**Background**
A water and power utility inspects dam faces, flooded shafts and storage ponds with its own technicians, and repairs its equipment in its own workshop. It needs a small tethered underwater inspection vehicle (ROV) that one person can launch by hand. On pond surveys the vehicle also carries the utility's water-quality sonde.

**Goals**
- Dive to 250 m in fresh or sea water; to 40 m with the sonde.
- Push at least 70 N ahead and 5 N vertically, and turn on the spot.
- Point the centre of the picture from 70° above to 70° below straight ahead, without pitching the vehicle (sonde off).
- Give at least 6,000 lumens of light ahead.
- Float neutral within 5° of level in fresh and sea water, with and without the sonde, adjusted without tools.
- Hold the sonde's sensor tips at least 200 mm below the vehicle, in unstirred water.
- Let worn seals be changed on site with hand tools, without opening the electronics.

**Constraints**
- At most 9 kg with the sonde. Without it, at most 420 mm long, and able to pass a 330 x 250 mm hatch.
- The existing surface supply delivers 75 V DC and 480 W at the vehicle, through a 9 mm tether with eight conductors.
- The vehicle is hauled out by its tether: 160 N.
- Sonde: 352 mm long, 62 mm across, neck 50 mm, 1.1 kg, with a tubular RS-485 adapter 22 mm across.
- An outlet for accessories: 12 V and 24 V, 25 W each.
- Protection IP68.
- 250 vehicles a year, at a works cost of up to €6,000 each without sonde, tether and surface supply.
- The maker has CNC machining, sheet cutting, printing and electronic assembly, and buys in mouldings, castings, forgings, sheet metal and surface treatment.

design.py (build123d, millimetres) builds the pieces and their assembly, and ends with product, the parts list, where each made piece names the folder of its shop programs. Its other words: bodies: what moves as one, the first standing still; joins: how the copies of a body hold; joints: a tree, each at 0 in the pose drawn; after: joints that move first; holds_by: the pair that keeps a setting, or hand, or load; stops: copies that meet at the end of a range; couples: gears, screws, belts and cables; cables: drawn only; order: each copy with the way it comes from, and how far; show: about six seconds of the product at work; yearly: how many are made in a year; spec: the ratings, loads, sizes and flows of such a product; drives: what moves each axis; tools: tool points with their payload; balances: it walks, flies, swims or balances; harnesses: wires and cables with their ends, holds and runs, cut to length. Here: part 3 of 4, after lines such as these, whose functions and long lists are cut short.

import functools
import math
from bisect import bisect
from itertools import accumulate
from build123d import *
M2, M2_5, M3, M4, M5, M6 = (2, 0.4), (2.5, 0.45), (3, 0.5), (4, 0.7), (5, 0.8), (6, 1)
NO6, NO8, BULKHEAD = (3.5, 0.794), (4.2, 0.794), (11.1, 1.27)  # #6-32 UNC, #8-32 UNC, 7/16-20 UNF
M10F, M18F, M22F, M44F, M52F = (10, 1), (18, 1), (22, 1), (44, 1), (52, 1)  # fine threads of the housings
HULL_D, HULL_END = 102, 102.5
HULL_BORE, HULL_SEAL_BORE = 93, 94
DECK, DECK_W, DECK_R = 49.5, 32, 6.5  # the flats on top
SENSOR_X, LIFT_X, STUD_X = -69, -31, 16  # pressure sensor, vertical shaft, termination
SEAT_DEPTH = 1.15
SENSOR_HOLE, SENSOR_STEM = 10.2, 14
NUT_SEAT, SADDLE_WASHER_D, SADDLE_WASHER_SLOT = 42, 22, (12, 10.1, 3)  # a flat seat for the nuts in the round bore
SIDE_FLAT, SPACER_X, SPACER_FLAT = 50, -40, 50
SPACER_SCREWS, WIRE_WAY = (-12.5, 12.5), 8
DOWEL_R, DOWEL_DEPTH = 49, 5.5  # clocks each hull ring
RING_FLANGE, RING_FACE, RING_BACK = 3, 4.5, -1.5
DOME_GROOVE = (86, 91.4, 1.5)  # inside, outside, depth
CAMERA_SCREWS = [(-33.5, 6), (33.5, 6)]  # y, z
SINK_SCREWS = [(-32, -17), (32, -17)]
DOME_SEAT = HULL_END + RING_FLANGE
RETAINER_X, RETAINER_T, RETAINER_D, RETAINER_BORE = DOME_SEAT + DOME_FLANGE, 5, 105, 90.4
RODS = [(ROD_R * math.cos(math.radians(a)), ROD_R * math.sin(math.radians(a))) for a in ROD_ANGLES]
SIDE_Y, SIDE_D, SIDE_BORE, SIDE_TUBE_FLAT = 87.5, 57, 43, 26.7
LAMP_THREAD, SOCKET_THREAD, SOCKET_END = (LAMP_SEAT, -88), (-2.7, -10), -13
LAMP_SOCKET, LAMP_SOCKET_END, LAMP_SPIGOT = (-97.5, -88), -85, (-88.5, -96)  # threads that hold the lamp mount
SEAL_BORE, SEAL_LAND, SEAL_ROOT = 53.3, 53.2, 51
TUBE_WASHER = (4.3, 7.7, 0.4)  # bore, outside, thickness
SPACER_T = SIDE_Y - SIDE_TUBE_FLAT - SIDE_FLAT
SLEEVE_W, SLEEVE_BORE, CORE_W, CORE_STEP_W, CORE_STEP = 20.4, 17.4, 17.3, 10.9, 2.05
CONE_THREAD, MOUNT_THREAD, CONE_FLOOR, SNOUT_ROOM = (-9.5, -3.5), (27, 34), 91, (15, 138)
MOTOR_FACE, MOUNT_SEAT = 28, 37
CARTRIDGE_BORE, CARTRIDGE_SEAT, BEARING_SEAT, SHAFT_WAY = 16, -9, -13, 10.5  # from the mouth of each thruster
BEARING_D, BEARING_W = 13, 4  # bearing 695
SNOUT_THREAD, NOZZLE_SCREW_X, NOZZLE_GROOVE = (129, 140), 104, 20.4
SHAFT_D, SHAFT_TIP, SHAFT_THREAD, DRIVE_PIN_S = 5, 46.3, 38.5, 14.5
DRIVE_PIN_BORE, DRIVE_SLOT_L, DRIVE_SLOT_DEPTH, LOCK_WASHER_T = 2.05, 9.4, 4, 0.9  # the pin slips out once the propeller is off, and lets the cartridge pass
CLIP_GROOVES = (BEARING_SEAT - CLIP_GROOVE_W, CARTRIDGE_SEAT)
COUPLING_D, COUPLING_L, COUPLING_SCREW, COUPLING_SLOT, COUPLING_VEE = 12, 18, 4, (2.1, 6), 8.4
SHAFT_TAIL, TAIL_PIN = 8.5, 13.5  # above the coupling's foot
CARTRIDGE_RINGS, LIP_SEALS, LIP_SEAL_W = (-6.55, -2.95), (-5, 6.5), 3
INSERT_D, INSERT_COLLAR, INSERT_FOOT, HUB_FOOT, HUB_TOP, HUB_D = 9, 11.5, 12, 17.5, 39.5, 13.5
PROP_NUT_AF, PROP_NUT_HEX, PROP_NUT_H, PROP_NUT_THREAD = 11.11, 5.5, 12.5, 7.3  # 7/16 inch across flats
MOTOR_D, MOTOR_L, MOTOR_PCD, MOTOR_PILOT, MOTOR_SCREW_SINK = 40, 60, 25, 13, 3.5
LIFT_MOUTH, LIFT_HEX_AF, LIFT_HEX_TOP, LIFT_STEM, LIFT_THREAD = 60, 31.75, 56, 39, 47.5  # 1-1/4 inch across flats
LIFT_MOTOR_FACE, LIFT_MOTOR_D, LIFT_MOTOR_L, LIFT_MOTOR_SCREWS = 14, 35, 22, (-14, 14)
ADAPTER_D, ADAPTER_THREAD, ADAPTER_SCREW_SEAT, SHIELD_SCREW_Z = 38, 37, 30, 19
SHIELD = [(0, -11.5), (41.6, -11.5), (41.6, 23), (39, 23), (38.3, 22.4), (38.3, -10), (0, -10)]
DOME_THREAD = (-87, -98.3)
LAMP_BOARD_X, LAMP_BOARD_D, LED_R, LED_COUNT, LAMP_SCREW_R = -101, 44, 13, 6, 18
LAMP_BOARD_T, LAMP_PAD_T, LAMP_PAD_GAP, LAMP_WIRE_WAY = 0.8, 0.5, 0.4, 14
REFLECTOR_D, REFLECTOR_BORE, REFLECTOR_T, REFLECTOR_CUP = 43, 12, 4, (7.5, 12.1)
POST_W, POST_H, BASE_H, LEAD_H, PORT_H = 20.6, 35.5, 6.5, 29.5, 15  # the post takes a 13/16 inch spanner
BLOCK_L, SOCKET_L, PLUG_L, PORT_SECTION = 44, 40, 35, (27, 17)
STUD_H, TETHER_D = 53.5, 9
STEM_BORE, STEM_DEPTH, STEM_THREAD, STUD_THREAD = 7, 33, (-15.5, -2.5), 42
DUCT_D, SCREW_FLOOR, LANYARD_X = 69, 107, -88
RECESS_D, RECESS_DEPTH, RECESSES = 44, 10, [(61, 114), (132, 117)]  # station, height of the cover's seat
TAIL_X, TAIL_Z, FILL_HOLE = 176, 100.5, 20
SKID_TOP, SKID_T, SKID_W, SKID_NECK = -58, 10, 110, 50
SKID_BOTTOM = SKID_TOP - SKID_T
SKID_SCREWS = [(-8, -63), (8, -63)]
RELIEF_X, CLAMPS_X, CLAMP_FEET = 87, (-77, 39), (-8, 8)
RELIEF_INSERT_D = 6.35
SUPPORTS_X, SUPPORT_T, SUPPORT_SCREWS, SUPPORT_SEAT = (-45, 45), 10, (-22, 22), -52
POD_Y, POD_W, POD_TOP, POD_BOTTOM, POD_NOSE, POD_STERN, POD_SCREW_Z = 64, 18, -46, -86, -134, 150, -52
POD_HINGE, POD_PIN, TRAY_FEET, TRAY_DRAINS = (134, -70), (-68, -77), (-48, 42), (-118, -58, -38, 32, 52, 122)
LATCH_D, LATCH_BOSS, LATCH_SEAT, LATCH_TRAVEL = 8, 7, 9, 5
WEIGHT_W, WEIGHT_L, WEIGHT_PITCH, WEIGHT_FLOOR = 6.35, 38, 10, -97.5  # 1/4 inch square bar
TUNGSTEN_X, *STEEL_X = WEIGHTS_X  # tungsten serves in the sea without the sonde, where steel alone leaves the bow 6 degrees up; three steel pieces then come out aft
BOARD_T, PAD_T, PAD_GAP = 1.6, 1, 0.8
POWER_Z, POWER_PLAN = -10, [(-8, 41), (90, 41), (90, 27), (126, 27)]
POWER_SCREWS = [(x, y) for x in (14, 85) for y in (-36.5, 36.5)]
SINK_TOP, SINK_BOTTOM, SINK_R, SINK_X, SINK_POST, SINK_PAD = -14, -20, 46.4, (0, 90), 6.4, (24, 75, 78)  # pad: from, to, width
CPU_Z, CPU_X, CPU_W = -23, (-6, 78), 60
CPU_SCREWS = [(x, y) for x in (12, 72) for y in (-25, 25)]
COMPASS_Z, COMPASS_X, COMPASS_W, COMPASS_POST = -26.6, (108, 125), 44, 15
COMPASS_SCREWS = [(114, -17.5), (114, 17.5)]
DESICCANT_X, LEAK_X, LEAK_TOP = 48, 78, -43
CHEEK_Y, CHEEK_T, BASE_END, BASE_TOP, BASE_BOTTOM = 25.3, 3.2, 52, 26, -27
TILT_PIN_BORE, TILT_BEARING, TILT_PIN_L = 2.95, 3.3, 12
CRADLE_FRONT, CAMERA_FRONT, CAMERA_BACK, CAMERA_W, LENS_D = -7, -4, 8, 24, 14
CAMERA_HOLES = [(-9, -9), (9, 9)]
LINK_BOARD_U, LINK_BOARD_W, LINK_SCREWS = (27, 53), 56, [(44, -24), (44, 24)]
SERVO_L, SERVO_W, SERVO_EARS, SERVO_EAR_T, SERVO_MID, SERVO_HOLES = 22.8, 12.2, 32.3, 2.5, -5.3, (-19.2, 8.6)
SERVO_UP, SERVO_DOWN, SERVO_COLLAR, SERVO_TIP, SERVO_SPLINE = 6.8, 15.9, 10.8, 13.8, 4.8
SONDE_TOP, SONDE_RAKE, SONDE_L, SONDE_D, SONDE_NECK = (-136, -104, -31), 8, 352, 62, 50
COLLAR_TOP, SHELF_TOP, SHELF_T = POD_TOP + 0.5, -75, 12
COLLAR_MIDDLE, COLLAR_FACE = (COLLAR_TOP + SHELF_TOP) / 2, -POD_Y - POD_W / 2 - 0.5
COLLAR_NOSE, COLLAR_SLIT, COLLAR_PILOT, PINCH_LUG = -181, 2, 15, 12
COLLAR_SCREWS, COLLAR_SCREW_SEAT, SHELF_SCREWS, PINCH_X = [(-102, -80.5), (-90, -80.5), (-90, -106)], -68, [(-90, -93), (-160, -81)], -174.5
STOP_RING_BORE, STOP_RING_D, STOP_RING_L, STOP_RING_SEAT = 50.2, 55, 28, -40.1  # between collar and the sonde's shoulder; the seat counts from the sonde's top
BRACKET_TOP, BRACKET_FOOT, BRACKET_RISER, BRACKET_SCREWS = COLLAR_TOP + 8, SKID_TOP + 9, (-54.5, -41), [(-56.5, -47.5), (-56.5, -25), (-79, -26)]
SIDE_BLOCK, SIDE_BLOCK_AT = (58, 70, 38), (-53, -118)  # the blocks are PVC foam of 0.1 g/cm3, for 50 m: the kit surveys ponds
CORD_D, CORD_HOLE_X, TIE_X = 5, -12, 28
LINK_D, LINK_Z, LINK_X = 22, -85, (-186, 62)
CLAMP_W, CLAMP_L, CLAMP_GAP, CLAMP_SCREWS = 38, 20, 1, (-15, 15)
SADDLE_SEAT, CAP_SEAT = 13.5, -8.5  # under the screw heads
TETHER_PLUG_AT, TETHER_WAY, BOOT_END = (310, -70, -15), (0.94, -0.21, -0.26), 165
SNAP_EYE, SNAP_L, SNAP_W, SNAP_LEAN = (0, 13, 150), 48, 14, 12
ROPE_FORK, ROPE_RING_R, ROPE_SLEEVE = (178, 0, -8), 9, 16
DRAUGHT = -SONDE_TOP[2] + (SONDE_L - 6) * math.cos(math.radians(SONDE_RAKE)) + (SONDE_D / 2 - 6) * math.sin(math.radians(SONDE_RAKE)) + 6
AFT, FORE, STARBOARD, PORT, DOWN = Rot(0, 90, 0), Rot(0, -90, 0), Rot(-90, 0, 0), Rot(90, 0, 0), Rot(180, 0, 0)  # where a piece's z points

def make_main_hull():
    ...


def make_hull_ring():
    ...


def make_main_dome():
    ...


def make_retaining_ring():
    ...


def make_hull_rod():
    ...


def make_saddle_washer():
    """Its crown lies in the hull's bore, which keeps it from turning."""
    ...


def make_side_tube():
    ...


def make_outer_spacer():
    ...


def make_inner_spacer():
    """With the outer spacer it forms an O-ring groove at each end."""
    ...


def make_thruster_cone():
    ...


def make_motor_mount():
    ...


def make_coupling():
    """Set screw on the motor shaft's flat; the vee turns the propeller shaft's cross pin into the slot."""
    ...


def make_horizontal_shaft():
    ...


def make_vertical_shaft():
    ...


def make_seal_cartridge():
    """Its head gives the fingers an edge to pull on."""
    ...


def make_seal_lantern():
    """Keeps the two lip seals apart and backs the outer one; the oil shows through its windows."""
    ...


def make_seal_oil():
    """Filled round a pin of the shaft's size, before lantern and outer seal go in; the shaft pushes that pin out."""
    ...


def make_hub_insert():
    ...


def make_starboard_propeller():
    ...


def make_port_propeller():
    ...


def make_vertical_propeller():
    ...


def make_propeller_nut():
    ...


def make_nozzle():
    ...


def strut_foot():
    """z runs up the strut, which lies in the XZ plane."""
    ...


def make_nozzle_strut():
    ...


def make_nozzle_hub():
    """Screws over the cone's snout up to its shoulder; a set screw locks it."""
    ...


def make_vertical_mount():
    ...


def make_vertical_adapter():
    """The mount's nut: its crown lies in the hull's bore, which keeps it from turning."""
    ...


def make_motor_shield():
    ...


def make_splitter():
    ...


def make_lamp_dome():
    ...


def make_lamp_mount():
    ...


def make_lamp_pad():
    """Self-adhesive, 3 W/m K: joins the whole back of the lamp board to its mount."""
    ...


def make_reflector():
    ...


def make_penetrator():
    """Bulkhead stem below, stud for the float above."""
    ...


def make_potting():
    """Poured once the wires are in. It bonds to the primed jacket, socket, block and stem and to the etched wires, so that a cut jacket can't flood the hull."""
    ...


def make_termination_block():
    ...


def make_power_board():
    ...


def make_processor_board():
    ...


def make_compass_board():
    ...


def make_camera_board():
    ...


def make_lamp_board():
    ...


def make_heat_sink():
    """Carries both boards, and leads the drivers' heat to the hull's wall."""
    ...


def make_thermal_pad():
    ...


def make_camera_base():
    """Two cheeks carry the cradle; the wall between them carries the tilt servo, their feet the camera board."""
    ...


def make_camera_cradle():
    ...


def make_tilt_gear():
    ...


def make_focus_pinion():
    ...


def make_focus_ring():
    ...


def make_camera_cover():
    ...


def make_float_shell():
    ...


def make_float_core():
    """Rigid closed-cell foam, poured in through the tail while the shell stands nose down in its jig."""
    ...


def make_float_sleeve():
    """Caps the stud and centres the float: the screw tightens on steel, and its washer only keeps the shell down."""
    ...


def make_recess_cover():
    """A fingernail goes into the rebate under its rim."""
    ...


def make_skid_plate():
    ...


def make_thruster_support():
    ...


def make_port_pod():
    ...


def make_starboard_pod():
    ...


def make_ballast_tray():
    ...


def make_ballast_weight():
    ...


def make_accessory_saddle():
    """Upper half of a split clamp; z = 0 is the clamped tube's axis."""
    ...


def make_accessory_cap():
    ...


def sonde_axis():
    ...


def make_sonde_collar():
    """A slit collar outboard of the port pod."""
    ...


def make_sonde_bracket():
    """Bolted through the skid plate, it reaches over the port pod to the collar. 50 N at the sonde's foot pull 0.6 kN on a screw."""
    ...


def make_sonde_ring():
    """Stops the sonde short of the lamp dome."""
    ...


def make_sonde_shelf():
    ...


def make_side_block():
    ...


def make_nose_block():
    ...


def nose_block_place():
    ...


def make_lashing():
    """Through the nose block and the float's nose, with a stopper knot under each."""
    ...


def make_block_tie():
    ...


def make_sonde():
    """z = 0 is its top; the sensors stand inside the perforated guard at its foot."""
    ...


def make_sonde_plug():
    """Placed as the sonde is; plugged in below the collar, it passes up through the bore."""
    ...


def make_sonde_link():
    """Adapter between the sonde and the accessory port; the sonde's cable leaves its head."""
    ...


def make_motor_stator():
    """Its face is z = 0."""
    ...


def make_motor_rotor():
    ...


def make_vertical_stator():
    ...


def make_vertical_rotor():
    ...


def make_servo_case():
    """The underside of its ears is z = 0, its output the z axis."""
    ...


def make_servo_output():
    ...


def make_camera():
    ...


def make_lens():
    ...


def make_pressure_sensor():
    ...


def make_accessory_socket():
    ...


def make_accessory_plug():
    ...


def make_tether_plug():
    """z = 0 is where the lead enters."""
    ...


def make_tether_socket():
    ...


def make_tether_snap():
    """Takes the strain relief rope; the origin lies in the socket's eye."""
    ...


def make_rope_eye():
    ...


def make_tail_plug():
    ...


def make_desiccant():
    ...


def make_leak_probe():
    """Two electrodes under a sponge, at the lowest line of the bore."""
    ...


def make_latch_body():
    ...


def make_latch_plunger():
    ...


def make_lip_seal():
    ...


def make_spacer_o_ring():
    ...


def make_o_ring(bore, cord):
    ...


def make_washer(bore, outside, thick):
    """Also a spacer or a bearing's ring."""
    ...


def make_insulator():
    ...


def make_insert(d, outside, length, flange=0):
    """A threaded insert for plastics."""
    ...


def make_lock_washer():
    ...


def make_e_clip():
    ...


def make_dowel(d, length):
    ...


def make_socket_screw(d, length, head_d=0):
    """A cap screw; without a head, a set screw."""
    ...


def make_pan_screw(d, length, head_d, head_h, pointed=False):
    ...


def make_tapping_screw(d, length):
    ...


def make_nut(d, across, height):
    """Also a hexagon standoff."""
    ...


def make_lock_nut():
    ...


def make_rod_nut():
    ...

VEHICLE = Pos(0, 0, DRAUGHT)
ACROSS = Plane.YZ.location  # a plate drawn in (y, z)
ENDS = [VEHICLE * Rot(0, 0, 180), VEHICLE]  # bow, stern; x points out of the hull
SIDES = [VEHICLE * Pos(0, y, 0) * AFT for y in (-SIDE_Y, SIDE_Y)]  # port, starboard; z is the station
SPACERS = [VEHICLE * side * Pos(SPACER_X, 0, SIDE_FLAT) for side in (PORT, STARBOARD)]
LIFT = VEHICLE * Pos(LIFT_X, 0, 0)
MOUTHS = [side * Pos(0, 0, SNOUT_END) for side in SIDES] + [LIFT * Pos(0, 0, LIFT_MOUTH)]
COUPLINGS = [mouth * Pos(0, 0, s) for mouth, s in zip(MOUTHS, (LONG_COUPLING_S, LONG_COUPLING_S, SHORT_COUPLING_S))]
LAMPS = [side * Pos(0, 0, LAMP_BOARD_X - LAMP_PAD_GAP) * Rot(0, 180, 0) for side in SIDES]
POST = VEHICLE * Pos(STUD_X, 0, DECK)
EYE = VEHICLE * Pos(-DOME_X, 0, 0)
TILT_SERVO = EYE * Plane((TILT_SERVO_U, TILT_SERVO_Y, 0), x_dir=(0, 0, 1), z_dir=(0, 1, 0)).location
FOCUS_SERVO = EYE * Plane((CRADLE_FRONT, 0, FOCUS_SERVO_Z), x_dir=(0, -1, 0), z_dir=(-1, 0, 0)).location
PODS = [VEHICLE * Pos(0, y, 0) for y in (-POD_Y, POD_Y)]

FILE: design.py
LATCHES = [pod * Pos(POD_PIN[0], 0, POD_PIN[1]) * inboard * Pos(0, 0, POD_W / 2 + LATCH_BOSS) for pod, inboard in zip(PODS, (STARBOARD * Rot(0, 0, 180), PORT))]
CLAMPS = [VEHICLE * Pos(x, 0, LINK_Z) for x in CLAMPS_X]
RELIEF = VEHICLE * Pos(RELIEF_X, 0, SKID_BOTTOM) * DOWN
PINCH = VEHICLE * Pos(PINCH_X, SONDE_TOP[1], COLLAR_MIDDLE)
TETHER = VEHICLE * Plane(TETHER_PLUG_AT, x_dir=Vector(0, 1, 0.3).cross(Vector(TETHER_WAY)), z_dir=TETHER_WAY).location
SNAP = TETHER * Pos(SNAP_EYE) * Rot(180 + SNAP_LEAN, 0, 0)
ROPE_RING = Plane(SNAP * Pos(0, 0, SNAP_L + ROPE_RING_R - 3))
STRUTS = [Rot(0, 0, angle) for angle in range(45, 360, 90)]
SONDE = VEHICLE * sonde_axis()
BRACKET_BOLTS = [VEHICLE * Pos(x, y, SKID_BOTTOM) * DOWN for x, y in BRACKET_SCREWS]
WASHER_SEAT = math.sqrt(HULL_BORE**2 - TUBE_WASHER[1] ** 2) / 2 - SIDE_FLAT  # where a flat washer seats in the round bore


def copies(piece, frames, *offsets):
    """The piece in each frame, at each offset there; a number is an offset along the frame's z."""
    return [frame * (Pos(0, 0, at) if isinstance(at, (int, float)) else at) * piece for frame in frames for at in offsets or [0]]


if __name__ == "__main__":
    assembly = Compound(children=[
        VEHICLE * make_main_hull(),  # Main hull-1
        *copies(make_hull_ring(), ENDS, Pos(HULL_END, 0, 0)),  # Hull ring
        *copies(make_dowel(2, 8), ENDS, Pos(HULL_END - DOWEL_DEPTH, 0, -DOWEL_R) * AFT),  # Ring dowel
        *copies(make_o_ring(90, 2.5), ENDS, Pos(HULL_END - 6.15, 0, 0) * AFT),  # Hull O-ring
        *copies(make_o_ring(86, 2), ENDS, Pos(DOME_SEAT - DOME_GROOVE[2] / 2, 0, 0) * AFT),  # Dome O-ring
        *copies(make_main_dome(), ENDS, Pos(DOME_SEAT, 0, 0) * AFT),  # Main dome
        *copies(make_retaining_ring(), [VEHICLE * ACROSS], -RETAINER_X - RETAINER_T, RETAINER_X),  # Retaining ring
        *copies(make_hull_rod(), [VEHICLE * Pos(0, y, z) * AFT for y, z in RODS]),  # Hull rod
        *copies(make_washer(4.3, 9, 0.8), [VEHICLE * Pos(0, y, z) * way for way in (FORE, AFT) for y, z in RODS], RETAINER_X + RETAINER_T),  # Rod washer
        *copies(make_rod_nut(), [VEHICLE * Pos(0, y, z) * way for way in (FORE, AFT) for y, z in RODS], RETAINER_X + RETAINER_T + 0.8),  # Rod nut
        *copies(make_side_tube(), [VEHICLE, VEHICLE * DOWN], Pos(0, -SIDE_Y, 0)),  # Side tube
        *copies(make_outer_spacer(), SPACERS),  # Outer spacer
        *copies(make_inner_spacer(), SPACERS),  # Inner spacer
        *copies(make_spacer_o_ring(), SPACERS, CORE_STEP / 2, SPACER_T - CORE_STEP / 2),  # Spacer O-ring
        *copies(make_washer(*TUBE_WASHER), SPACERS, *[Pos(x, 0, WASHER_SEAT) * DOWN for x in SPACER_SCREWS]),  # Tube washer
        *copies(make_socket_screw(NO8[0], 19.05, 6.9), SPACERS, *[Pos(x, 0, WASHER_SEAT - TUBE_WASHER[2]) * DOWN for x in SPACER_SCREWS]),  # Tube screw
        *copies(make_washer(6.35, 7.94, 22.2), SPACERS, -5),  # Wire sleeve
        *copies(make_thruster_cone(), SIDES),  # Thruster cone
        *copies(make_o_ring(SEAL_ROOT, 1.5), SIDES, 1.75),  # Cone O-ring
        *copies(make_motor_mount(), SIDES),  # Motor mount
        *copies(make_motor_stator(), SIDES, MOTOR_FACE),  # Motor stator
        *copies(make_motor_rotor(), SIDES, MOTOR_FACE),  # Motor rotor
        *copies(make_socket_screw(3, 10, 5.5), SIDES, *[Rot(0, 0, a) * Pos(MOTOR_PCD / 2, 0, MOUNT_SEAT - MOTOR_SCREW_SINK) for a in range(0, 360, 90)]),  # Motor screw
        *copies(make_nozzle(), SIDES),  # Nozzle
        *copies(make_nozzle_hub(), SIDES),  # Nozzle hub
        *copies(make_nozzle_strut(), SIDES, *STRUTS),  # Nozzle strut
        *copies(make_socket_screw(4, 8), SIDES, Pos(NOZZLE_GROOVE / 2 + 8, 0, NOZZLE_SCREW_X) * AFT),  # Nozzle screw
        LIFT * make_vertical_mount(),  # Vertical mount-1
        LIFT * Pos(0, 0, DECK - SEAT_DEPTH / 2) * make_o_ring(18, 1.5),  # Mount O-ring-1
        LIFT * make_vertical_adapter(),  # Vertical adapter-1
        LIFT * Pos(0, 0, LIFT_MOTOR_FACE) * make_vertical_stator(),  # Vertical stator-1
        LIFT * Pos(0, 0, LIFT_MOTOR_FACE) * make_vertical_rotor(),  # Vertical rotor-1
        *copies(make_socket_screw(3, 20, 5.5), [LIFT * Pos(x, 0, ADAPTER_SCREW_SEAT) for x in LIFT_MOTOR_SCREWS]),  # Adapter screw
        LIFT * make_motor_shield(),  # Motor shield-1
        *copies(make_pan_screw(3, 6, 5.6, 2.4), [LIFT * Pos(0, 0, SHIELD_SCREW_Z) * side for side in (PORT, STARBOARD)], SHIELD[1][0] / 2),  # Shield screw
        *copies(make_coupling(), COUPLINGS),  # Coupling
        *copies(make_socket_screw(3, 4), COUPLINGS, Pos(COUPLING_D / 2, 0, COUPLING_SCREW) * AFT),  # Coupling screw
        *copies(make_horizontal_shaft(), MOUTHS[:2]),  # Horizontal shaft
        MOUTHS[2] * make_vertical_shaft(),  # Vertical shaft-1
        *copies(make_dowel(2, 8), COUPLINGS, Pos(-4, 0, TAIL_PIN) * AFT),  # Tail pin
        *copies(make_dowel(2, 8), MOUTHS, Pos(-4, 0, DRIVE_PIN_S) * AFT),  # Drive pin
        *copies(make_washer(SHAFT_D, 7.6, BEARING_W), MOUTHS, BEARING_SEAT),  # Bearing inner ring
        *copies(make_washer(7.8, BEARING_D, BEARING_W), MOUTHS, BEARING_SEAT),  # Bearing outer ring
        *copies(make_e_clip(), MOUTHS, *[s + 0.05 for s in CLIP_GROOVES]),  # Shaft clip
        *copies(make_seal_cartridge(), MOUTHS),  # Seal cartridge
        *copies(make_lip_seal(), MOUTHS, *LIP_SEALS),  # Lip seal
        *copies(make_seal_lantern(), MOUTHS, LIP_SEALS[0] + LIP_SEAL_W),  # Seal lantern
        *copies(make_seal_oil(), MOUTHS, LIP_SEALS[0] + LIP_SEAL_W),  # Seal oil
        *copies(make_o_ring(13.5, 1.5), MOUTHS, *CARTRIDGE_RINGS),  # Cartridge O-ring
        *copies(make_hub_insert(), MOUTHS),  # Hub insert
        MOUTHS[0] * make_port_propeller(),  # Port propeller-1
        MOUTHS[1] * make_starboard_propeller(),  # Starboard propeller-1
        MOUTHS[2] * make_vertical_propeller(),  # Vertical propeller-1
        *copies(make_lock_washer(), MOUTHS, HUB_TOP),  # Lock washer
        *copies(make_propeller_nut(), MOUTHS, HUB_TOP + LOCK_WASHER_T),  # Propeller nut
        VEHICLE * make_splitter(),  # Splitter-1
        *copies(make_lamp_dome(), SIDES),  # Lamp dome
        *copies(make_o_ring(SEAL_ROOT, 1.5), SIDES, -82.55),  # Lamp O-ring
        *copies(make_lamp_mount(), SIDES),  # Lamp mount
        *copies(make_lamp_pad(), LAMPS, -LAMP_PAD_GAP),  # Lamp pad
        *copies(make_lamp_board(), LAMPS),  # Lamp board
        *copies(make_washer(2.7, 6, 0.5), LAMPS, *[Pos(0, y, LAMP_BOARD_T) for y in (-LAMP_SCREW_R, LAMP_SCREW_R)]),  # Reflector washer
        *copies(make_reflector(), LAMPS, LAMP_BOARD_T + 0.5),  # Reflector
        *copies(make_pan_screw(2.5, 12, 5, 2.1), LAMPS, *[Pos(0, y, LAMP_BOARD_T + 0.5 + REFLECTOR_T) for y in (-LAMP_SCREW_R, LAMP_SCREW_R)]),  # Lamp screw
        VEHICLE * Pos(SENSOR_X, 0, DECK) * make_pressure_sensor(),  # Pressure sensor-1
        VEHICLE * Pos(SENSOR_X, 0, DECK + SEAT_DEPTH / 2) * make_o_ring(12, 1.5),  # Sensor O-ring-1
        *copies(make_saddle_washer(), [VEHICLE * Pos(x, 0, 0) for x in (SENSOR_X, STUD_X)]),  # Saddle washer
        VEHICLE * Pos(SENSOR_X, 0, NUT_SEAT) * DOWN * make_nut(M10F[0], 16, 5),  # Sensor nut-1
        POST * make_penetrator(),  # Penetrator-1
        POST * make_termination_block(),  # Termination block-1
        POST * make_potting(),  # Potting-1
        POST * Pos(0, 0, -SEAT_DEPTH / 2) * make_o_ring(11.5, 1.5),  # Penetrator O-ring-1
        VEHICLE * Pos(STUD_X, 0, NUT_SEAT) * DOWN * make_nut(BULKHEAD[0], 17.46, 6.35),  # Penetrator nut-1
        POST * Pos(BLOCK_L, 0, PORT_H) * make_accessory_socket(),  # Accessory socket-1
        POST * Pos(BLOCK_L + SOCKET_L, 0, PORT_H) * make_accessory_plug(),  # Accessory plug-1
        TETHER * make_tether_plug(),  # Tether plug-1
        TETHER * make_tether_socket(),  # Tether socket-1
        SNAP * make_tether_snap(),  # Tether snap-1
        VEHICLE * make_heat_sink(),  # Heat sink-1
        VEHICLE * Pos((SINK_PAD[0] + SINK_PAD[1]) / 2, 0, POWER_Z - PAD_GAP) * make_thermal_pad(),  # Thermal pad-1
        *copies(make_socket_screw(3, 12, 5.5), [VEHICLE * Pos(HULL_END + RING_FACE, y, z) * AFT for y, z in SINK_SCREWS]),  # Sink screw
        VEHICLE * Pos(0, 0, POWER_Z) * make_power_board(),  # Power board-1
        *copies(make_pan_screw(3, 8, 5.6, 2.4), [VEHICLE * Pos(x, y, POWER_Z + BOARD_T) for x, y in POWER_SCREWS + COMPASS_SCREWS]),  # Power board screw
        VEHICLE * Pos(0, 0, CPU_Z) * DOWN * make_processor_board(),  # Processor board-1
        *copies(make_washer(3.2, 6, SINK_BOTTOM - CPU_Z), [VEHICLE * Pos(x, y, CPU_Z) for x, y in CPU_SCREWS]),  # Board spacer
        *copies(make_pan_screw(3, 10, 5.6, 2.4), [VEHICLE * Pos(x, y, CPU_Z - BOARD_T) * DOWN for x, y in CPU_SCREWS]),  # Processor screw
        VEHICLE * Pos(0, 0, COMPASS_Z) * make_compass_board(),  # Compass board-1
        *copies(make_nut(3, 5.5, COMPASS_POST), [VEHICLE * Pos(x, y, COMPASS_Z + BOARD_T) for x, y in COMPASS_SCREWS]),  # Compass standoff
        *copies(make_pan_screw(3, 8, 5.6, 2.4), [VEHICLE * Pos(x, y, COMPASS_Z) * DOWN for x, y in COMPASS_SCREWS]),  # Compass screw
        VEHICLE * Pos(DESICCANT_X, 0, 0) * make_desiccant(),  # Desiccant-1
        VEHICLE * Pos(LEAK_X, 0, 0) * make_leak_probe(),  # Leak probe-1
        EYE * make_camera_base(),  # Camera base-1
        *copies(make_socket_screw(3, 8, 5.5), [VEHICLE * Pos(3 - HULL_END - RING_BACK, y, z) * AFT for y, z in CAMERA_SCREWS]),  # Base screw
        EYE * make_camera_cradle(),  # Camera cradle-1
        *copies(make_dowel(3, TILT_PIN_L), [EYE * PORT, EYE * STARBOARD], CHEEK_Y + CHEEK_T - TILT_PIN_L),  # Tilt pin
        EYE * make_camera(),  # Camera-1
        EYE * FORE * make_lens(),  # Lens-1
        EYE * make_camera_cover(),  # Camera cover-1
        *copies(make_tapping_screw(2.2, 19), [EYE * Pos(CAMERA_BACK + 2, y, z) * AFT for y, z in CAMERA_HOLES]),  # Camera screw
        *copies(make_servo_case(), [TILT_SERVO, FOCUS_SERVO]),  # Servo case
        *copies(make_servo_output(), [TILT_SERVO, FOCUS_SERVO]),  # Servo output
        *copies(make_tapping_screw(2.2, 8), [TILT_SERVO * DOWN, FOCUS_SERVO * Pos(0, 0, SERVO_EAR_T)], *[Pos(x, 0, 0) for x in SERVO_HOLES]),  # Servo screw
        TILT_SERVO * make_tilt_gear(),  # Tilt gear-1
        FOCUS_SERVO * make_focus_pinion(),  # Focus pinion-1
        EYE * FORE * Pos(0, 0, 18.5) * make_focus_ring(),  # Focus ring-1
        *copies(make_pan_screw(2, 4, 4, 1.6), [TILT_SERVO, FOCUS_SERVO], SERVO_TIP + 1.2),  # Gear screw
        EYE * Pos(0, 0, BASE_BOTTOM - BOARD_T) * make_camera_board(),  # Camera board-1

        *copies(make_tapping_screw(2.2, 8), [EYE * Pos(u, y, BASE_BOTTOM - BOARD_T) * DOWN for u, y in LINK_SCREWS]),  # Camera board screw
        VEHICLE * make_float_shell(),  # Float shell-1
        VEHICLE * make_float_core(),  # Float core-1
        VEHICLE * Pos(RECESSES[0][0], 0, RECESSES[0][1]) * make_recess_cover(),  # Recess cover-1
        VEHICLE * Pos(RECESSES[0][0], 0, RECESSES[0][1] - 3.85) * make_o_ring(40, 2),  # Cover O-ring-1
        VEHICLE * Pos(TAIL_X, 0, TAIL_Z) * AFT * make_tail_plug(),  # Tail plug-1
        POST * make_float_sleeve(),  # Float sleeve-1
        VEHICLE * Pos(STUD_X, 0, SCREW_FLOOR) * make_washer(6.4, 18, 1.6),  # Float washer-1
        VEHICLE * Pos(STUD_X, 0, SCREW_FLOOR + 1.6) * make_pan_screw(6, 14, 12, 4.6),  # Float screw-1
        VEHICLE * make_skid_plate(),  # Skid plate-1
        *copies(make_insulator(), ENDS, *[Pos(RETAINER_X + RETAINER_T, y, z) * AFT for y, z in SKID_SCREWS]),  # Skid insulator
        *copies(make_pan_screw(NO6[0], 19.05, 6.9, 2.5), ENDS, *[Pos(RETAINER_X + RETAINER_T + 1, y, z) * AFT for y, z in SKID_SCREWS]),  # Skid screw
        *copies(make_thruster_support(), [VEHICLE * ACROSS], *SUPPORTS_X),  # Thruster support
        *copies(make_tapping_screw(3.5, 13), [VEHICLE * Pos(x, y, SUPPORT_SEAT) for x in SUPPORTS_X for y in SUPPORT_SCREWS]),  # Support screw
        PODS[0] * make_port_pod(),  # Port pod-1
        PODS[1] * make_starboard_pod(),  # Starboard pod-1
        *copies(make_tapping_screw(3.5, 32), [pod * Pos(x, 0, POD_SCREW_Z) * side for pod, side in zip(PODS, (PORT, STARBOARD)) for x in SUPPORTS_X], POD_W / 2),  # Pod screw
        *copies(make_ballast_tray(), PODS),  # Ballast tray
        *copies(make_dowel(4, POD_W), PODS, Pos(POD_HINGE[0], POD_W / 2, POD_HINGE[1]) * PORT),  # Hinge pin
        *copies(make_latch_body(), LATCHES),  # Latch body
        *copies(make_latch_plunger(), LATCHES),  # Latch plunger
        *copies(make_ballast_weight(), PODS, *[Pos(x, 0, WEIGHT_FLOOR) for x in STEEL_X]),  # Ballast weight
        *copies(make_ballast_weight(), PODS, Pos(TUNGSTEN_X, 0, WEIGHT_FLOOR)),  # Tungsten weight
        VEHICLE * Pos(RELIEF_X, 0, SKID_TOP) * make_insert(NO8[0], RELIEF_INSERT_D, SKID_T, 9),  # Relief insert-1
        RELIEF * make_rope_eye(),  # Rope eye-1
        RELIEF * Pos(0, 0, 1) * make_washer(4.4, 12.7, 1.9),  # Relief washer-1
        RELIEF * Pos(0, 0, 2.9) * make_pan_screw(NO8[0], 9.53, 8.2, 2.9),  # Relief screw-1
        *copies(make_accessory_saddle(), CLAMPS),  # Accessory saddle
        *copies(make_tapping_screw(3.5, 13), CLAMPS, *[Pos(0, y, SADDLE_SEAT) * DOWN for y in CLAMP_FEET]),  # Saddle screw
        *copies(make_accessory_cap(), CLAMPS),  # Accessory cap
        *copies(make_tapping_screw(3.5, 22), CLAMPS, *[Pos(0, y, CAP_SEAT) * DOWN for y in CLAMP_SCREWS]),  # Cap screw
        VEHICLE * Pos(0, 0, LINK_Z) * make_sonde_link(),  # Sonde link-1
        VEHICLE * make_sonde_collar(),  # Sonde collar-1
        *copies(make_socket_screw(5, 30, 8.5), [VEHICLE * Pos(x, y, COLLAR_SCREW_SEAT) * DOWN for x, y in COLLAR_SCREWS]),  # Collar screw
        VEHICLE * make_sonde_bracket(),  # Sonde bracket-1
        *copies(make_washer(5.3, 10, 1), BRACKET_BOLTS),  # Bracket washer
        *copies(make_pan_screw(5, 20, 9.5, 3.7), BRACKET_BOLTS, 1),  # Bracket screw
        *copies(make_washer(5.3, 10, 1), [PINCH * PORT, PINCH * STARBOARD], PINCH_LUG),  # Pinch washer
        PINCH * PORT * Pos(0, 0, PINCH_LUG + 1) * make_socket_screw(5, 35, 8.5),  # Pinch screw-1
        PINCH * STARBOARD * Pos(0, 0, PINCH_LUG + 1) * Rot(0, 0, 30) * make_lock_nut(),  # Pinch nut-1
        SONDE * make_sonde(),  # Sonde-1
        SONDE * Pos(0, 0, STOP_RING_SEAT - STOP_RING_L) * make_sonde_ring(),  # Sonde ring-1
        SONDE * make_sonde_plug(),  # Sonde plug-1
        VEHICLE * Pos(0, 0, SHELF_TOP - SHELF_T) * make_sonde_shelf(),  # Sonde shelf-1
        *copies(make_tapping_screw(3.5, 25), [VEHICLE * Pos(x, y, SHELF_TOP - SHELF_T) * DOWN for x, y in SHELF_SCREWS]),  # Shelf screw
        *copies(make_side_block(), [VEHICLE * Pos(SIDE_BLOCK_AT)], SHELF_TOP, SHELF_TOP - SHELF_T - SIDE_BLOCK[2]),  # Side block
        VEHICLE * nose_block_place() * make_nose_block(),  # Nose block-1
        VEHICLE * nose_block_place() * Pos(TIE_X, 0, 0) * make_block_tie(),  # Block tie-1
        VEHICLE * make_lashing(),  # Lashing-1
    ])


# ---------------------------------------------------------------- product


def at(x, y, z):
    """A place on the vehicle, in the product's frame."""
    return [x, y, z + DRAUGHT]


def on_tether(s):
    return list((TETHER * Pos(0, 0, s)).position)


def on_ring(angle, out=0):
    """A place on the rope's end ring, and the way along it; with out, so far up the rope."""
    spoke = ROPE_RING.z_dir.rotate(Axis((0, 0, 0), ROPE_RING.x_dir), angle)
    return ["hull", list(ROPE_RING.origin + spoke * (ROPE_RING_R + out)), list(-spoke if out else ROPE_RING.x_dir.cross(spoke))]


def named(piece, *numbers):
    return [f"{piece}-{n}" for n in numbers]


def nth(piece, n, each):
    """The copies of a piece that belong to the n-th side, end or shaft."""
    return named(piece, *range((n - 1) * each + 1, n * each + 1))


def thread(size, male, start, end):
    start, end = ([0, 0, v] if isinstance(v, (int, float)) else list(v) for v in (start, end))
    return {"male": male, "d": size[0], "pitch": size[1], "from": start, "to": end}


def bought(name, material, finish, grams, **more):
    return {"bought": name, "material": material, "finish": finish, "grams": grams, **more}


def put(what, way=None, travel=30, **more):
    return {"put": [what] if isinstance(what, str) else what, **({"from": way, "travel": travel} if way else {}), **more}


def group(name, *steps):
    return {"group": name, "steps": list(steps)}


AHEAD, ASTERN, TO_PORT, TO_STARBOARD, ABOVE, BELOW = [-1, 0, 0], [1, 0, 0], [0, -1, 0], [0, 1, 0], [0, 0, 1], [0, 0, -1]
ALUMINIUM, STAINLESS, ACETAL = "aluminium 6061-T6", "stainless steel 316", "acetal (POM)"
GREY, BLACK, BRIGHT = "#55565a anodised aluminium", "#1b1b1e plastic", "stainless steel"
SERVO = "hobby servo micro 13 g, metal gears, 0.18 N m"
MOTOR = "brushless multipole inrunner motor 40 x 60, 75 V, 45 KV, 0.4 N m, 130 W, shaft 5 with flat"
LIFT_MOTOR = "brushless outrunner motor 2810, 75 V, 60 KV, 0.08 N m, 30 W, shaft 5 with flat"
LATCH = "spring index plunger with pull ring, knurled press-in body 8, pin 4, travel 5, 8 N"
TETHER_END = "wet-mate inline socket, 8 contacts, 300 V 10 A, with moulded eye and snap link"
CAMERA = "colour NTSC camera module 24 x 24, 12 V 1 W, with focusing 90 degree lens"

MADE = {
    "Main hull": (ALUMINIUM, GREY), "Hull ring": (ALUMINIUM, GREY), "Main dome": ("acrylic", "clear"), "Retaining ring": (ALUMINIUM, GREY), "Hull rod": (STAINLESS, BRIGHT),
    "Side tube": (ALUMINIUM, GREY), "Outer spacer": (ALUMINIUM, GREY), "Inner spacer": (ALUMINIUM, GREY), "Thruster cone": (ALUMINIUM, GREY), "Motor mount": (ALUMINIUM, "aluminium"),
    "Nozzle": ("PP-GF30", BLACK), "Nozzle hub": (ACETAL, BLACK), "Nozzle strut": (STAINLESS, "#6a6866 stainless steel"), "Saddle washer": (ALUMINIUM, "aluminium"),
    "Vertical mount": (ALUMINIUM, GREY), "Vertical adapter": (ALUMINIUM, "aluminium"), "Motor shield": ("PA12", BLACK),
    "Coupling": ("stainless steel 303", BRIGHT), "Horizontal shaft": (STAINLESS, BRIGHT), "Vertical shaft": (STAINLESS, BRIGHT), "Seal cartridge": ("acrylic", "clear"),
    "Seal lantern": ("brass C360", "brass"), "Hub insert": (STAINLESS, BRIGHT), "Port propeller": ("PP-GF30", BLACK), "Starboard propeller": ("PP-GF30", BLACK),
    "Vertical propeller": ("PP-GF30", BLACK), "Propeller nut": (STAINLESS, BRIGHT), "Splitter": ("PETG", "clear"), "Lamp dome": ("acrylic", "clear"),
    "Lamp mount": (ALUMINIUM, "aluminium"), "Lamp board": ("FR4", "white plastic"), "Reflector": (ALUMINIUM, "polished aluminium"), "Penetrator": (STAINLESS, BRIGHT),
    "Termination block": ("rubber CR", "black rubber"), "Heat sink": (ALUMINIUM, "aluminium"), "Thermal pad": ("silicone", "grey rubber"), "Power board": ("FR4", "green plastic"),
    "Processor board": ("FR4", "green plastic"), "Compass board": ("FR4", "green plastic"), "Camera board": ("FR4", "green plastic"), "Camera base": ("PA12", BLACK),
    "Camera cradle": ("PA12", BLACK), "Camera cover": ("PA12", BLACK), "Tilt gear": ("PA12", "white plastic"), "Focus pinion": ("PA12", "white plastic"),
    "Focus ring": ("PA12", "#d9b414 plastic"), "Float shell": ("HDPE", "#f2d40c plastic"), "Float core": ("foam", "#e6dcb4 plastic"), "Recess cover": (ACETAL, BLACK),
    "Skid plate": ("HDPE", "#2c2c2e plastic"), "Thruster support": ("HDPE", "#2c2c2e plastic"), "Port pod": ("ASA", BLACK), "Starboard pod": ("ASA", BLACK), "Ballast tray": ("ASA", BLACK),
    "Ballast weight": (STAINLESS, BRIGHT), "Accessory saddle": (ACETAL, BLACK), "Accessory cap": (ACETAL, BLACK), "Sonde collar": (ACETAL, BLACK),
    "Sonde bracket": (ALUMINIUM, GREY), "Sonde ring": (ACETAL, BLACK), "Float sleeve": (STAINLESS, BRIGHT), "Lamp pad": ("silicone", "grey rubber"),
    "Sonde shelf": ("acrylic", "clear"), "Side block": ("foam", "#cfc48e plastic"), "Nose block": ("foam", "#e3cf94 plastic"),
}
THREADS = {
    "Side tube": [thread(size, male, *[(x, 0, 0) for x in ends]) for size, male, ends in ((M52F, True, LAMP_THREAD), (M52F, False, SOCKET_THREAD), (M44F, False, LAMP_SOCKET))],
    "Lamp mount": [thread(M44F, True, *LAMP_SPIGOT)],
    "Thruster cone": [thread(M52F, True, *CONE_THREAD), thread(M44F, False, *MOUNT_THREAD), thread(M22F, True, *SNOUT_THREAD)],
    "Nozzle hub": [thread(M22F, False, *SNOUT_THREAD)],
    "Motor mount": [thread(M44F, True, MOUNT_SEAT, MOTOR_FACE)],
    "Lamp dome": [thread(M52F, False, *DOME_THREAD)],
    "Vertical mount": [thread(M18F, True, LIFT_STEM, LIFT_THREAD)],
    "Vertical adapter": [thread(M18F, False, HULL_BORE / 2, ADAPTER_THREAD)],
    "Horizontal shaft": [thread(M4, True, SHAFT_TIP, SHAFT_THREAD)],
    "Vertical shaft": [thread(M4, True, SHAFT_TIP, SHAFT_THREAD)],
    "Propeller nut": [thread(M4, False, 0, PROP_NUT_THREAD)],
    "Penetrator": [thread(BULKHEAD, True, *STEM_THREAD), thread(M6, False, STUD_H, STUD_THREAD)],
}
FASTENERS = {
    "Ring dowel": "ISO2338 2x8", "Drive pin": "ISO2338 2x8", "Sensor nut": "ISO4035 M10x1", "Pinch washer": "ISO7089 M5", "Shaft clip": "DIN6799 4",
    "Motor screw": "ISO4762 M3x10", "Adapter screw": "ISO4762 M3x20", "Sink screw": "ISO4762 M3x12", "Base screw": "ISO4762 M3x8", "Pinch screw": "ISO4762 M5x35", "Pinch nut": "ISO7040 M5",
    "Nozzle screw": "ISO4026 M4x8", "Coupling screw": "ISO4026 M3x4", "Shield screw": "ISO7045 M3x6", "Lamp screw": "ISO7045 M2.5x12", "Power board screw": "ISO7045 M3x8",
    "Processor screw": "ISO7045 M3x10", "Compass screw": "ISO7045 M3x8", "Gear screw": "ISO7045 M2x4", "Float screw": "ISO7045 M6x14", "Camera screw": "TAPPING 2.2x19",
    "Servo screw": "TAPPING 2.2x8", "Camera board screw": "TAPPING 2.2x8", "Support screw": "TAPPING 3.5x13", "Saddle screw": "TAPPING 3.5x13", "Pod screw": "TAPPING 3.5x32",
    "Collar screw": "ISO4762 M5x30", "Bracket screw": "ISO7045 M5x20", "Bracket washer": "ISO7089 M5",
    "Cap screw": "TAPPING 3.5x22", "Shelf screw": "TAPPING 3.5x25",
}
O_RINGS = {"Hull": "90x2.5", "Dome": "86x2", "Cone": "51x1.5", "Lamp": "51x1.5", "Mount": "18x1.5", "Cartridge": "13.5x1.5", "Sensor": "12x1.5", "Penetrator": "11.5x1.5", "Cover": "40x2"}
PIECES = {
    **{name: {"folder": name.lower().replace(" ", "_"), "material": material, "finish": finish, **({"threads": THREADS[name]} if name in THREADS else {})}
       for name, (material, finish) in MADE.items()},
    **{name: {"bought": size, "material": STAINLESS, "finish": BRIGHT} for name, size in FASTENERS.items()},
    **{f"Bearing {ring} ring": {"bought": "BEARING 695", "material": "stainless steel 440C", "finish": BRIGHT} for ring in ("inner", "outer")},  # hardened: it takes the thrust and the sea's push on the shaft
    **{f"{name} O-ring": {"bought": f"ORING {size}", "material": "rubber NBR", "finish": "black rubber"} for name, size in O_RINGS.items()},
    "Rod washer": {"bought": "NYLON M4"}, "Reflector washer": {"bought": "NYLON M2.5"},
    **{f"{name} pin": bought(f"grooved pin ISO 8745, {size}", STAINLESS, BRIGHT, grams) for name, size, grams in (("Tilt", "3 x 12", 0.7), ("Hinge", "4 x 18", 1.8))},
    "Tail pin": bought("grooved pin ISO 8740, 2 x 8", STAINLESS, BRIGHT, 0.2),
    "Lock washer": bought("split spring washer M4, A4 stainless, 0.9 thick", STAINLESS, BRIGHT, 0.2),
    "Spacer O-ring": bought("O-ring AS568-122, 28.24 x 2.62, laid in an oval", "rubber NBR", "black rubber", 0.6),
    "Lip seal": bought("high-pressure rotary lip seal 5 x 10 x 3, with ribbed rubber outside for plastic bores, spring-loaded, with PTFE back-up heel, 50 bar at 1 m/s", "rubber NBR", "black rubber", 0.3),
    "Seal oil": bought("food-grade white oil, poured", "oil", "clear", 0.17),
    "Rod nut": bought("acorn nut #8-32, 5/16 inch across flats", STAINLESS, BRIGHT, 2, threads=[thread(NO8, False, 0, 5.5)]),
    "Tube screw": bought("socket cap screw #8-32 x 3/4 inch", STAINLESS, BRIGHT, 2.8, threads=[thread(NO8, True, 0, -19.05)]),
    "Tube washer": bought("flat washer #8, small and light pattern", STAINLESS, BRIGHT, 0.1),
    "Wire sleeve": bought("nylon sleeve 5/16 x 1/4 x 7/8 inch", "PA6", "white plastic", 0.45),
    "Skid screw": bought("pan head screw #6-32 x 3/4 inch", STAINLESS, BRIGHT, 1.8, threads=[thread(NO6, True, 0, -19.05)]),
    "Skid insulator": bought("nylon shoulder washer #6", "PA6", "white plastic", 0.1),
    "Relief screw": bought("pan head screw #8-32 x 3/8 inch", STAINLESS, BRIGHT, 1.8, threads=[thread(NO8, True, 0, -9.53)]),
    "Relief insert": bought("flanged knurled insert #8-32 for plastics, 1/4 inch x 10", STAINLESS, BRIGHT, 2, threads=[thread(NO8, False, -SKID_T, 1)]),
    "Relief washer": bought("flat washer #8, 1.9 thick", STAINLESS, BRIGHT, 1.7),
    "Rope eye": bought("swaged eye for 1.6 mm wire rope", STAINLESS, BRIGHT, 1.3),
    "Penetrator nut": bought("jam nut 7/16-20, 11/16 inch across flats", STAINLESS, BRIGHT, 8, threads=[thread(BULKHEAD, False, 0, 6.35)]),
    "Potting": bought("polyurethane cable potting compound, poured", "resin", BLACK, 5),
    "Float washer": bought("large washer DIN 9021 M6", STAINLESS, BRIGHT, 2.8),
    "Board spacer": bought("round spacer M3 x 3, bore 3.2, outside 6, nylon", "PA6", "white plastic", 0.1),
    "Compass standoff": bought("hexagon standoff M3 x 15, female-female, 5.5 across flats, nylon", "PA6", "white plastic", 0.35, threads=[thread(M3, False, 0, COMPASS_POST)]),
    "Latch body": bought(LATCH, STAINLESS, BRIGHT, 3.6),
    "Latch plunger": bought(LATCH, STAINLESS, BRIGHT, 2.4),
    "Tungsten weight": bought("tungsten alloy bar 6.35 x 6.35 x 38, 17 g/cm3", "tungsten alloy", "#5c5b60 steel", 26),
    "Tail plug": bought("rubber blanking plug for a 20 mm hole", "rubber EPDM", "black rubber", 4),
    "Desiccant": bought("indicating silica gel sachet 5 g", "fabric", "white fabric", 5),
    "Leak probe": bought("self-adhesive leak probe with sponge tip and twin lead", "foam", "#d8c890 fabric", 0.3),
    "Motor stator": bought(MOTOR, "steel", "blackened steel", 260, threads=[thread(M3, False, (x, y, 0), (x, y, -6)) for r in (-MOTOR_PCD / 2, MOTOR_PCD / 2) for x, y in ((r, 0), (0, r))]),
    "Motor rotor": bought(MOTOR, "steel", "steel", 110),
    "Vertical stator": bought(LIFT_MOTOR, "steel", "copper", 45, threads=[thread(M3, False, (x, 0, 0), (x, 0, -4.8)) for x in LIFT_MOTOR_SCREWS]),
    "Vertical rotor": bought(LIFT_MOTOR, "steel", "steel", 35),
    "Servo case": bought(SERVO, "pa6, glass-filled", "black plastic", 12.7),
    "Servo output": bought(SERVO, "brass", "brass", 0.69, threads=[thread(M2, False, SERVO_TIP, SERVO_TIP - 4)]),
    "Camera": bought(CAMERA, "ABS", "black plastic", 10),
    "Lens": bought(CAMERA, "glass", "black plastic", 5),
    "Pressure sensor": bought("depth and water temperature sensor 35 bar, I2C 3.3 V, M10x1", STAINLESS, BRIGHT, 20, threads=[thread(M10F, True, 0, -SENSOR_STEM)]),
    # The wet-mate connectors carry the current through brass contacts inside their rubber
    "Accessory socket": bought("wet-mate low-profile socket, 9 contacts", "rubber CR", "black rubber", 28),
    "Accessory plug": bought("wet-mate low-profile plug, 9 pins", "rubber CR", "black rubber", 24),
    "Tether plug": bought("wet-mate inline plug, 8 pins, with locking sleeve, 300 V 10 A", "rubber CR", "black rubber", 28),
    "Tether socket": bought(TETHER_END, "rubber CR", "black rubber", 22),
    "Tether snap": bought(TETHER_END, STAINLESS, BRIGHT, 11),
    "Sonde": bought("seven-parameter water-quality sonde with its own cells and a wet-mate socket", "PVC", "#20243a plastic", 1100),
    "Sonde plug": bought("wet-mate right-angle plug, 4 pins", "rubber CR", "black rubber", 7),
    "Sonde link": bought("sonde to RS-485 signal adapter in a pressure housing, 12 V 1 W", "acetal (POM)", BLACK, 150),
    "Lashing": bought("polypropylene cord 5 mm", "cord", "#2447c8 fabric", 4, flexible=True),
    "Block tie": bought("cable tie 4.8 x 300, nylon, 220 N", "PA6", BLACK, 1.5, flexible=True),
}

SHAFTS = ["Horizontal shaft-1", "Horizontal shaft-2", "Vertical shaft-1"]
PROPELLERS = ["Port propeller-1", "Starboard propeller-1", "Vertical propeller-1"]
ROTORS = ["Motor rotor-1", "Motor rotor-2", "Vertical rotor-1"]
STATORS = ["Motor stator-1", "Motor stator-2", "Vertical stator-1"]
HOUSINGS = ["Thruster cone-1", "Thruster cone-2", "Vertical mount-1"]
POD_NAMES = ["Port pod-1", "Starboard pod-1"]
THRUSTERS = ["port thruster", "starboard thruster", "vertical thruster"]
OUTWARD, RADIAL = [ASTERN, ASTERN, ABOVE], [BELOW, BELOW, ASTERN]


def turning(n):
    """All that turns with the n-th propeller."""
    own = ("Coupling", "Coupling screw", "Tail pin", "Drive pin", "Bearing inner ring", "Hub insert", "Lock washer", "Propeller nut")
    return [ROTORS[n - 1], SHAFTS[n - 1], PROPELLERS[n - 1], *nth("Shaft clip", n, 2), *[f"{piece}-{n}" for piece in own]]


def drive_train_joins(n):
    shaft, housing, cartridge = SHAFTS[n - 1], HOUSINGS[n - 1], f"Seal cartridge-{n}"
    return [[f"Tail pin-{n}", shaft, "press"], [f"Bearing inner ring-{n}", shaft, "press"], [f"Bearing outer ring-{n}", housing, "glue"],  # retaining compound
            [PROPELLERS[n - 1], f"Hub insert-{n}", "overmould"], *[[seal, cartridge, "press"] for seal in nth("Lip seal", n, 2)],
            *[[ring, other, "press"] for ring in nth("Cartridge O-ring", n, 2) for other in (cartridge, housing)]]


def drive_train_steps(n):
    """Shaft with its bearing, then the seal cartridge, both from outside."""
    out, radial = OUTWARD[n - 1], RADIAL[n - 1]
    seals = nth("Lip seal", n, 2)
    return [group(f"shaft {n}", put(SHAFTS[n - 1]), put(f"Tail pin-{n}", radial), put([f"Bearing inner ring-{n}", f"Bearing outer ring-{n}"], out, 70),
                  put(nth("Shaft clip", n, 2), [-v for v in radial])),
            put(f"@shaft {n}", out, 110),
            group(f"cartridge {n}", put(f"Seal cartridge-{n}"), put(seals[0], out), put(f"Seal oil-{n}", out), put(f"Seal lantern-{n}", out), put(seals[1], out),
                  put(nth("Cartridge O-ring", n, 2), [-v for v in out])),
            put(f"@cartridge {n}", out, 70)]


def propeller_steps(n):
    out = OUTWARD[n - 1]
    return [put(f"Drive pin-{n}", RADIAL[n - 1], 12), group(f"propeller {n}", put(f"Hub insert-{n}"), put(PROPELLERS[n - 1], out, 40)),
            put(f"@propeller {n}", out, 60), put(f"Lock washer-{n}", out), put(f"Propeller nut-{n}", out)]


def side_tube_steps(n, out, inward):
    rings = nth("Spacer O-ring", n, 2)
    return [group(f"spacer {n}", put(f"Inner spacer-{n}"), put(f"Wire sleeve-{n}", out), put(f"Outer spacer-{n}", out), put(rings[0], inward), put(rings[1], out)),
            put(f"@spacer {n}", out), put(f"Side tube-{n}", out), put(nth("Tube washer", n, 2), inward, 10), put(nth("Tube screw", n, 2), inward, 25)]


def side_steps(n):
    return [group(f"motor {n}", put([STATORS[n - 1], ROTORS[n - 1]]), put(f"Motor mount-{n}", ASTERN), put(nth("Motor screw", n, 4), ASTERN),
                  put(f"Coupling-{n}", ASTERN), put(f"Coupling screw-{n}", BELOW)),
            group(f"cone {n}", put(f"Thruster cone-{n}"), put(f"Cone O-ring-{n}", AHEAD), put(f"@motor {n}", AHEAD, 100)),
            put(f"@cone {n}", ASTERN, 40), *drive_train_steps(n),
            put(f"Lamp mount-{n}", AHEAD), put(f"Lamp pad-{n}", AHEAD), put(f"Lamp board-{n}", AHEAD), put(nth("Reflector washer", n, 2), AHEAD), put(f"Reflector-{n}", AHEAD),
            put(nth("Lamp screw", n, 2), AHEAD), put(f"Lamp O-ring-{n}", AHEAD, 40)]


def nozzle_group(n):
    struts = [put(strut, list(Plane(SIDES[n - 1] * turn * strut_foot().location).z_dir)) for strut, turn in zip(nth("Nozzle strut", n, 4), STRUTS)]
    return group(f"nozzle {n}", put(f"Nozzle hub-{n}"), *struts, put(f"Nozzle-{n}", ASTERN))


def tray_weights(n):
    """The full set in the n-th tray."""
    return [f"Tungsten weight-{n}", *nth("Ballast weight", n, len(STEEL_X))]


def ballast_steps(n, out):
    return [group(f"tray {n}", put(f"Ballast tray-{n}"), put(tray_weights(n), ABOVE, 50)),
            group(f"pod {n}", put(POD_NAMES[n - 1]), put(f"@tray {n}", BELOW, 50), put(f"Hinge pin-{n}", out), put([f"Latch body-{n}", f"Latch plunger-{n}"], [-v for v in out]))]


ORDER = [
    put("Main hull-1"), put("Ring dowel-1", AHEAD), put("Ring dowel-2", ASTERN),
    *side_tube_steps(1, TO_PORT, TO_STARBOARD), *side_tube_steps(2, TO_STARBOARD, TO_PORT),
    group("vertical motor", put(["Vertical stator-1", "Vertical rotor-1"]), put("Coupling-3", ABOVE), put("Coupling screw-3", ASTERN), put("Vertical adapter-1", ABOVE, 40),
          put(named("Adapter screw", 1, 2), ABOVE, 45), put("Motor shield-1", BELOW, 40), put("Shield screw-1", TO_PORT), put("Shield screw-2", TO_STARBOARD)),
    put("@vertical motor", path=[[0, 0, -2], [-110, 0, 0]]), put("Mount O-ring-1", ABOVE), put("Vertical mount-1", ABOVE), *drive_train_steps(3),
    group("sensor", put("Pressure sensor-1"), put("Sensor O-ring-1", BELOW)), put("@sensor", ABOVE),
    put("Saddle washer-1", path=[[0, 0, -13], [-60, 0, 0]]), put("Sensor nut-1", path=[[0, 0, -10], [-60, 0, 0]]),
    *side_steps(1), *side_steps(2),
    group("termination", put("Penetrator-1"), put("Termination block-1", ABOVE), put("Accessory socket-1", ASTERN, 50), put("Tether plug-1", ASTERN),
          put("Potting-1", in_place="poured"), put("Penetrator O-ring-1", BELOW)),
    put("@termination", ABOVE), put("Saddle washer-2", path=[[0, 0, -15], [110, 0, 0]]), put("Penetrator nut-1", path=[[0, 0, -15], [110, 0, 0]]),
    put("Desiccant-1", path=[[0, 0, 3], [85, 0, 0]]), put("Leak probe-1", path=[[0, 0, 3], [40, 0, 0]]),
    group("electronics", put("Heat sink-1"), put("Thermal pad-1", ABOVE), put("Power board-1", ABOVE), put(named("Compass standoff", 1, 2), BELOW),
          put(nth("Power board screw", 1, 6), ABOVE), put(nth("Board spacer", 1, 4), BELOW), put("Processor board-1", BELOW), put(nth("Processor screw", 1, 4), BELOW)),
    put("@electronics", ASTERN, 130),
    group("rear ring", put("Hull ring-2"), put("Hull O-ring-2", AHEAD), put("Dome O-ring-2", ASTERN)), put("@rear ring", ASTERN, 50), put(named("Sink screw", 1, 2), ASTERN),
    put("Compass board-1", BELOW, 10), put(named("Compass screw", 1, 2), BELOW, 10),
    group("cradle", put("Camera cradle-1"), put(["Camera-1", "Lens-1"], ASTERN, 50), put("Camera cover-1", ASTERN), put(named("Camera screw", 1, 2), ASTERN),
          put(["Servo case-2", "Servo output-2"], AHEAD), put(nth("Servo screw", 2, 2), AHEAD), put("Focus ring-1", AHEAD), put("Focus pinion-1", AHEAD), put("Gear screw-2", AHEAD)),
    group("camera", put("Camera base-1"), put(["Servo case-1", "Servo output-1"], path=[[0, -14, 0], [40, 0, 0]]), put(nth("Servo screw", 1, 2), TO_PORT, 12),
          put("@cradle", AHEAD, 50), put("Tilt pin-1", TO_PORT), put("Tilt pin-2", TO_STARBOARD), put("Tilt gear-1", TO_STARBOARD), put("Gear screw-1", TO_STARBOARD),
          put("Camera board-1", BELOW), put(named("Camera board screw", 1, 2), BELOW)),
    group("front ring", put("Hull ring-1"), put("Hull O-ring-1", ASTERN), put("Dome O-ring-1", AHEAD), put("@camera", ASTERN, 60), put(named("Base screw", 1, 2), ASTERN)),
    put("@front ring", AHEAD, 70),
    put("Main dome-1", AHEAD, 50), put("Main dome-2", ASTERN, 50), put("Retaining ring-1", AHEAD, 50), put("Retaining ring-2", ASTERN, 50),
    put(named("Hull rod", 1, 2), AHEAD, 250), put(named("Rod washer", 1, 2), AHEAD), put(named("Rod washer", 3, 4), ASTERN),
    put(named("Rod nut", 1, 2), AHEAD), put(named("Rod nut", 3, 4), ASTERN), put(named("Lamp dome", 1, 2), AHEAD, 40),
    nozzle_group(1), nozzle_group(2),
    put(["@nozzle 1", "@nozzle 2"], ASTERN, 280, aside={"Tether plug-1": [0, 70, 120]}), put(named("Nozzle screw", 1, 2), BELOW),
    put("Splitter-1", ABOVE, 70), *propeller_steps(1), *propeller_steps(2), *propeller_steps(3),
    *ballast_steps(1, TO_PORT), *ballast_steps(2, TO_STARBOARD),
    group("skid", put("Skid plate-1"), put("Relief insert-1", ABOVE), put(named("Thruster support", 1, 2), ABOVE), put(nth("Support screw", 1, 4), ABOVE),
          put("Sonde bracket-1", ABOVE), put(nth("Bracket washer", 1, 3), BELOW), put(nth("Bracket screw", 1, 3), BELOW),
          put("@pod 1", TO_PORT), put(named("Pod screw", 1, 2), TO_PORT, 40), put("@pod 2", TO_STARBOARD), put(named("Pod screw", 3, 4), TO_STARBOARD, 40),
          put("Sonde collar-1", BELOW), put(nth("Collar screw", 1, 3), BELOW, 40)),
    put("@skid", BELOW, 70), put(named("Skid insulator", 1, 2), AHEAD), put(named("Skid insulator", 3, 4), ASTERN), put(named("Skid screw", 1, 2), AHEAD), put(named("Skid screw", 3, 4), ASTERN),
    put("Rope eye-1", BELOW), put("Relief washer-1", BELOW), put("Relief screw-1", BELOW),
    put(named("Accessory saddle", 1, 2), BELOW), put(nth("Saddle screw", 1, 4), BELOW), put("Sonde link-1", BELOW), put(named("Accessory cap", 1, 2), BELOW), put(nth("Cap screw", 1, 4), BELOW),
    put("Accessory plug-1", ASTERN), put(["Tether socket-1", "Tether snap-1"], list(TETHER_WAY)),
    group("cover", put("Recess cover-1"), put("Cover O-ring-1", BELOW)),
    group("float", put("Float shell-1"), put("Float core-1", in_place="poured"), put("Tail plug-1", ASTERN), put("@cover", ABOVE)),
    put("Float sleeve-1", ABOVE), put("@float", ABOVE, 120), put("Float washer-1", ABOVE), put("Float screw-1", ABOVE),
    put("Sonde shelf-1", BELOW), put(named("Shelf screw", 1, 2), BELOW), put("Side block-1", TO_PORT, 90), put("Side block-2", BELOW),
    group("sonde", put("Sonde-1"), put("Sonde ring-1", list(Plane(SONDE).z_dir), 80), put("Sonde plug-1", list(Plane(SONDE).z_dir))), put("@sonde", list(-Plane(SONDE).z_dir), 110),
    put("Pinch washer-1", TO_PORT), put("Pinch screw-1", TO_PORT, 45), put("Pinch washer-2", TO_STARBOARD, 12), put("Pinch nut-1", TO_STARBOARD, 12),
    put("Nose block-1", ABOVE), put("Lashing-1", in_place="tied"), put("Block tie-1", in_place="tied"),
]


# ---------------------------------------------------------------- wiring


def socket(board, reference, **more):
    return {"board": f"{board} board-1", "ref": reference, **more}


def lead(copy, place, out, **more):
    return {"on": copy, "by": "lead", "at": at(*place), "out": out, **more}


def run(start, length, *way, **more):
    """From an end or hold, through places on the vehicle, to the last one named."""
    return {"via": [start, length, *[at(*place) for place in way[:-1]], way[-1]], **more}


def straight(nets, a, b, size, colours, amps=0.1):
    """Wires from pin 1 to pin 1, and so on."""
    return [[net, f"{a}.{n}", f"{b}.{n}", f"{size} {colour}", amps] for n, (net, colour) in enumerate(zip(nets, colours.split()), 1)]
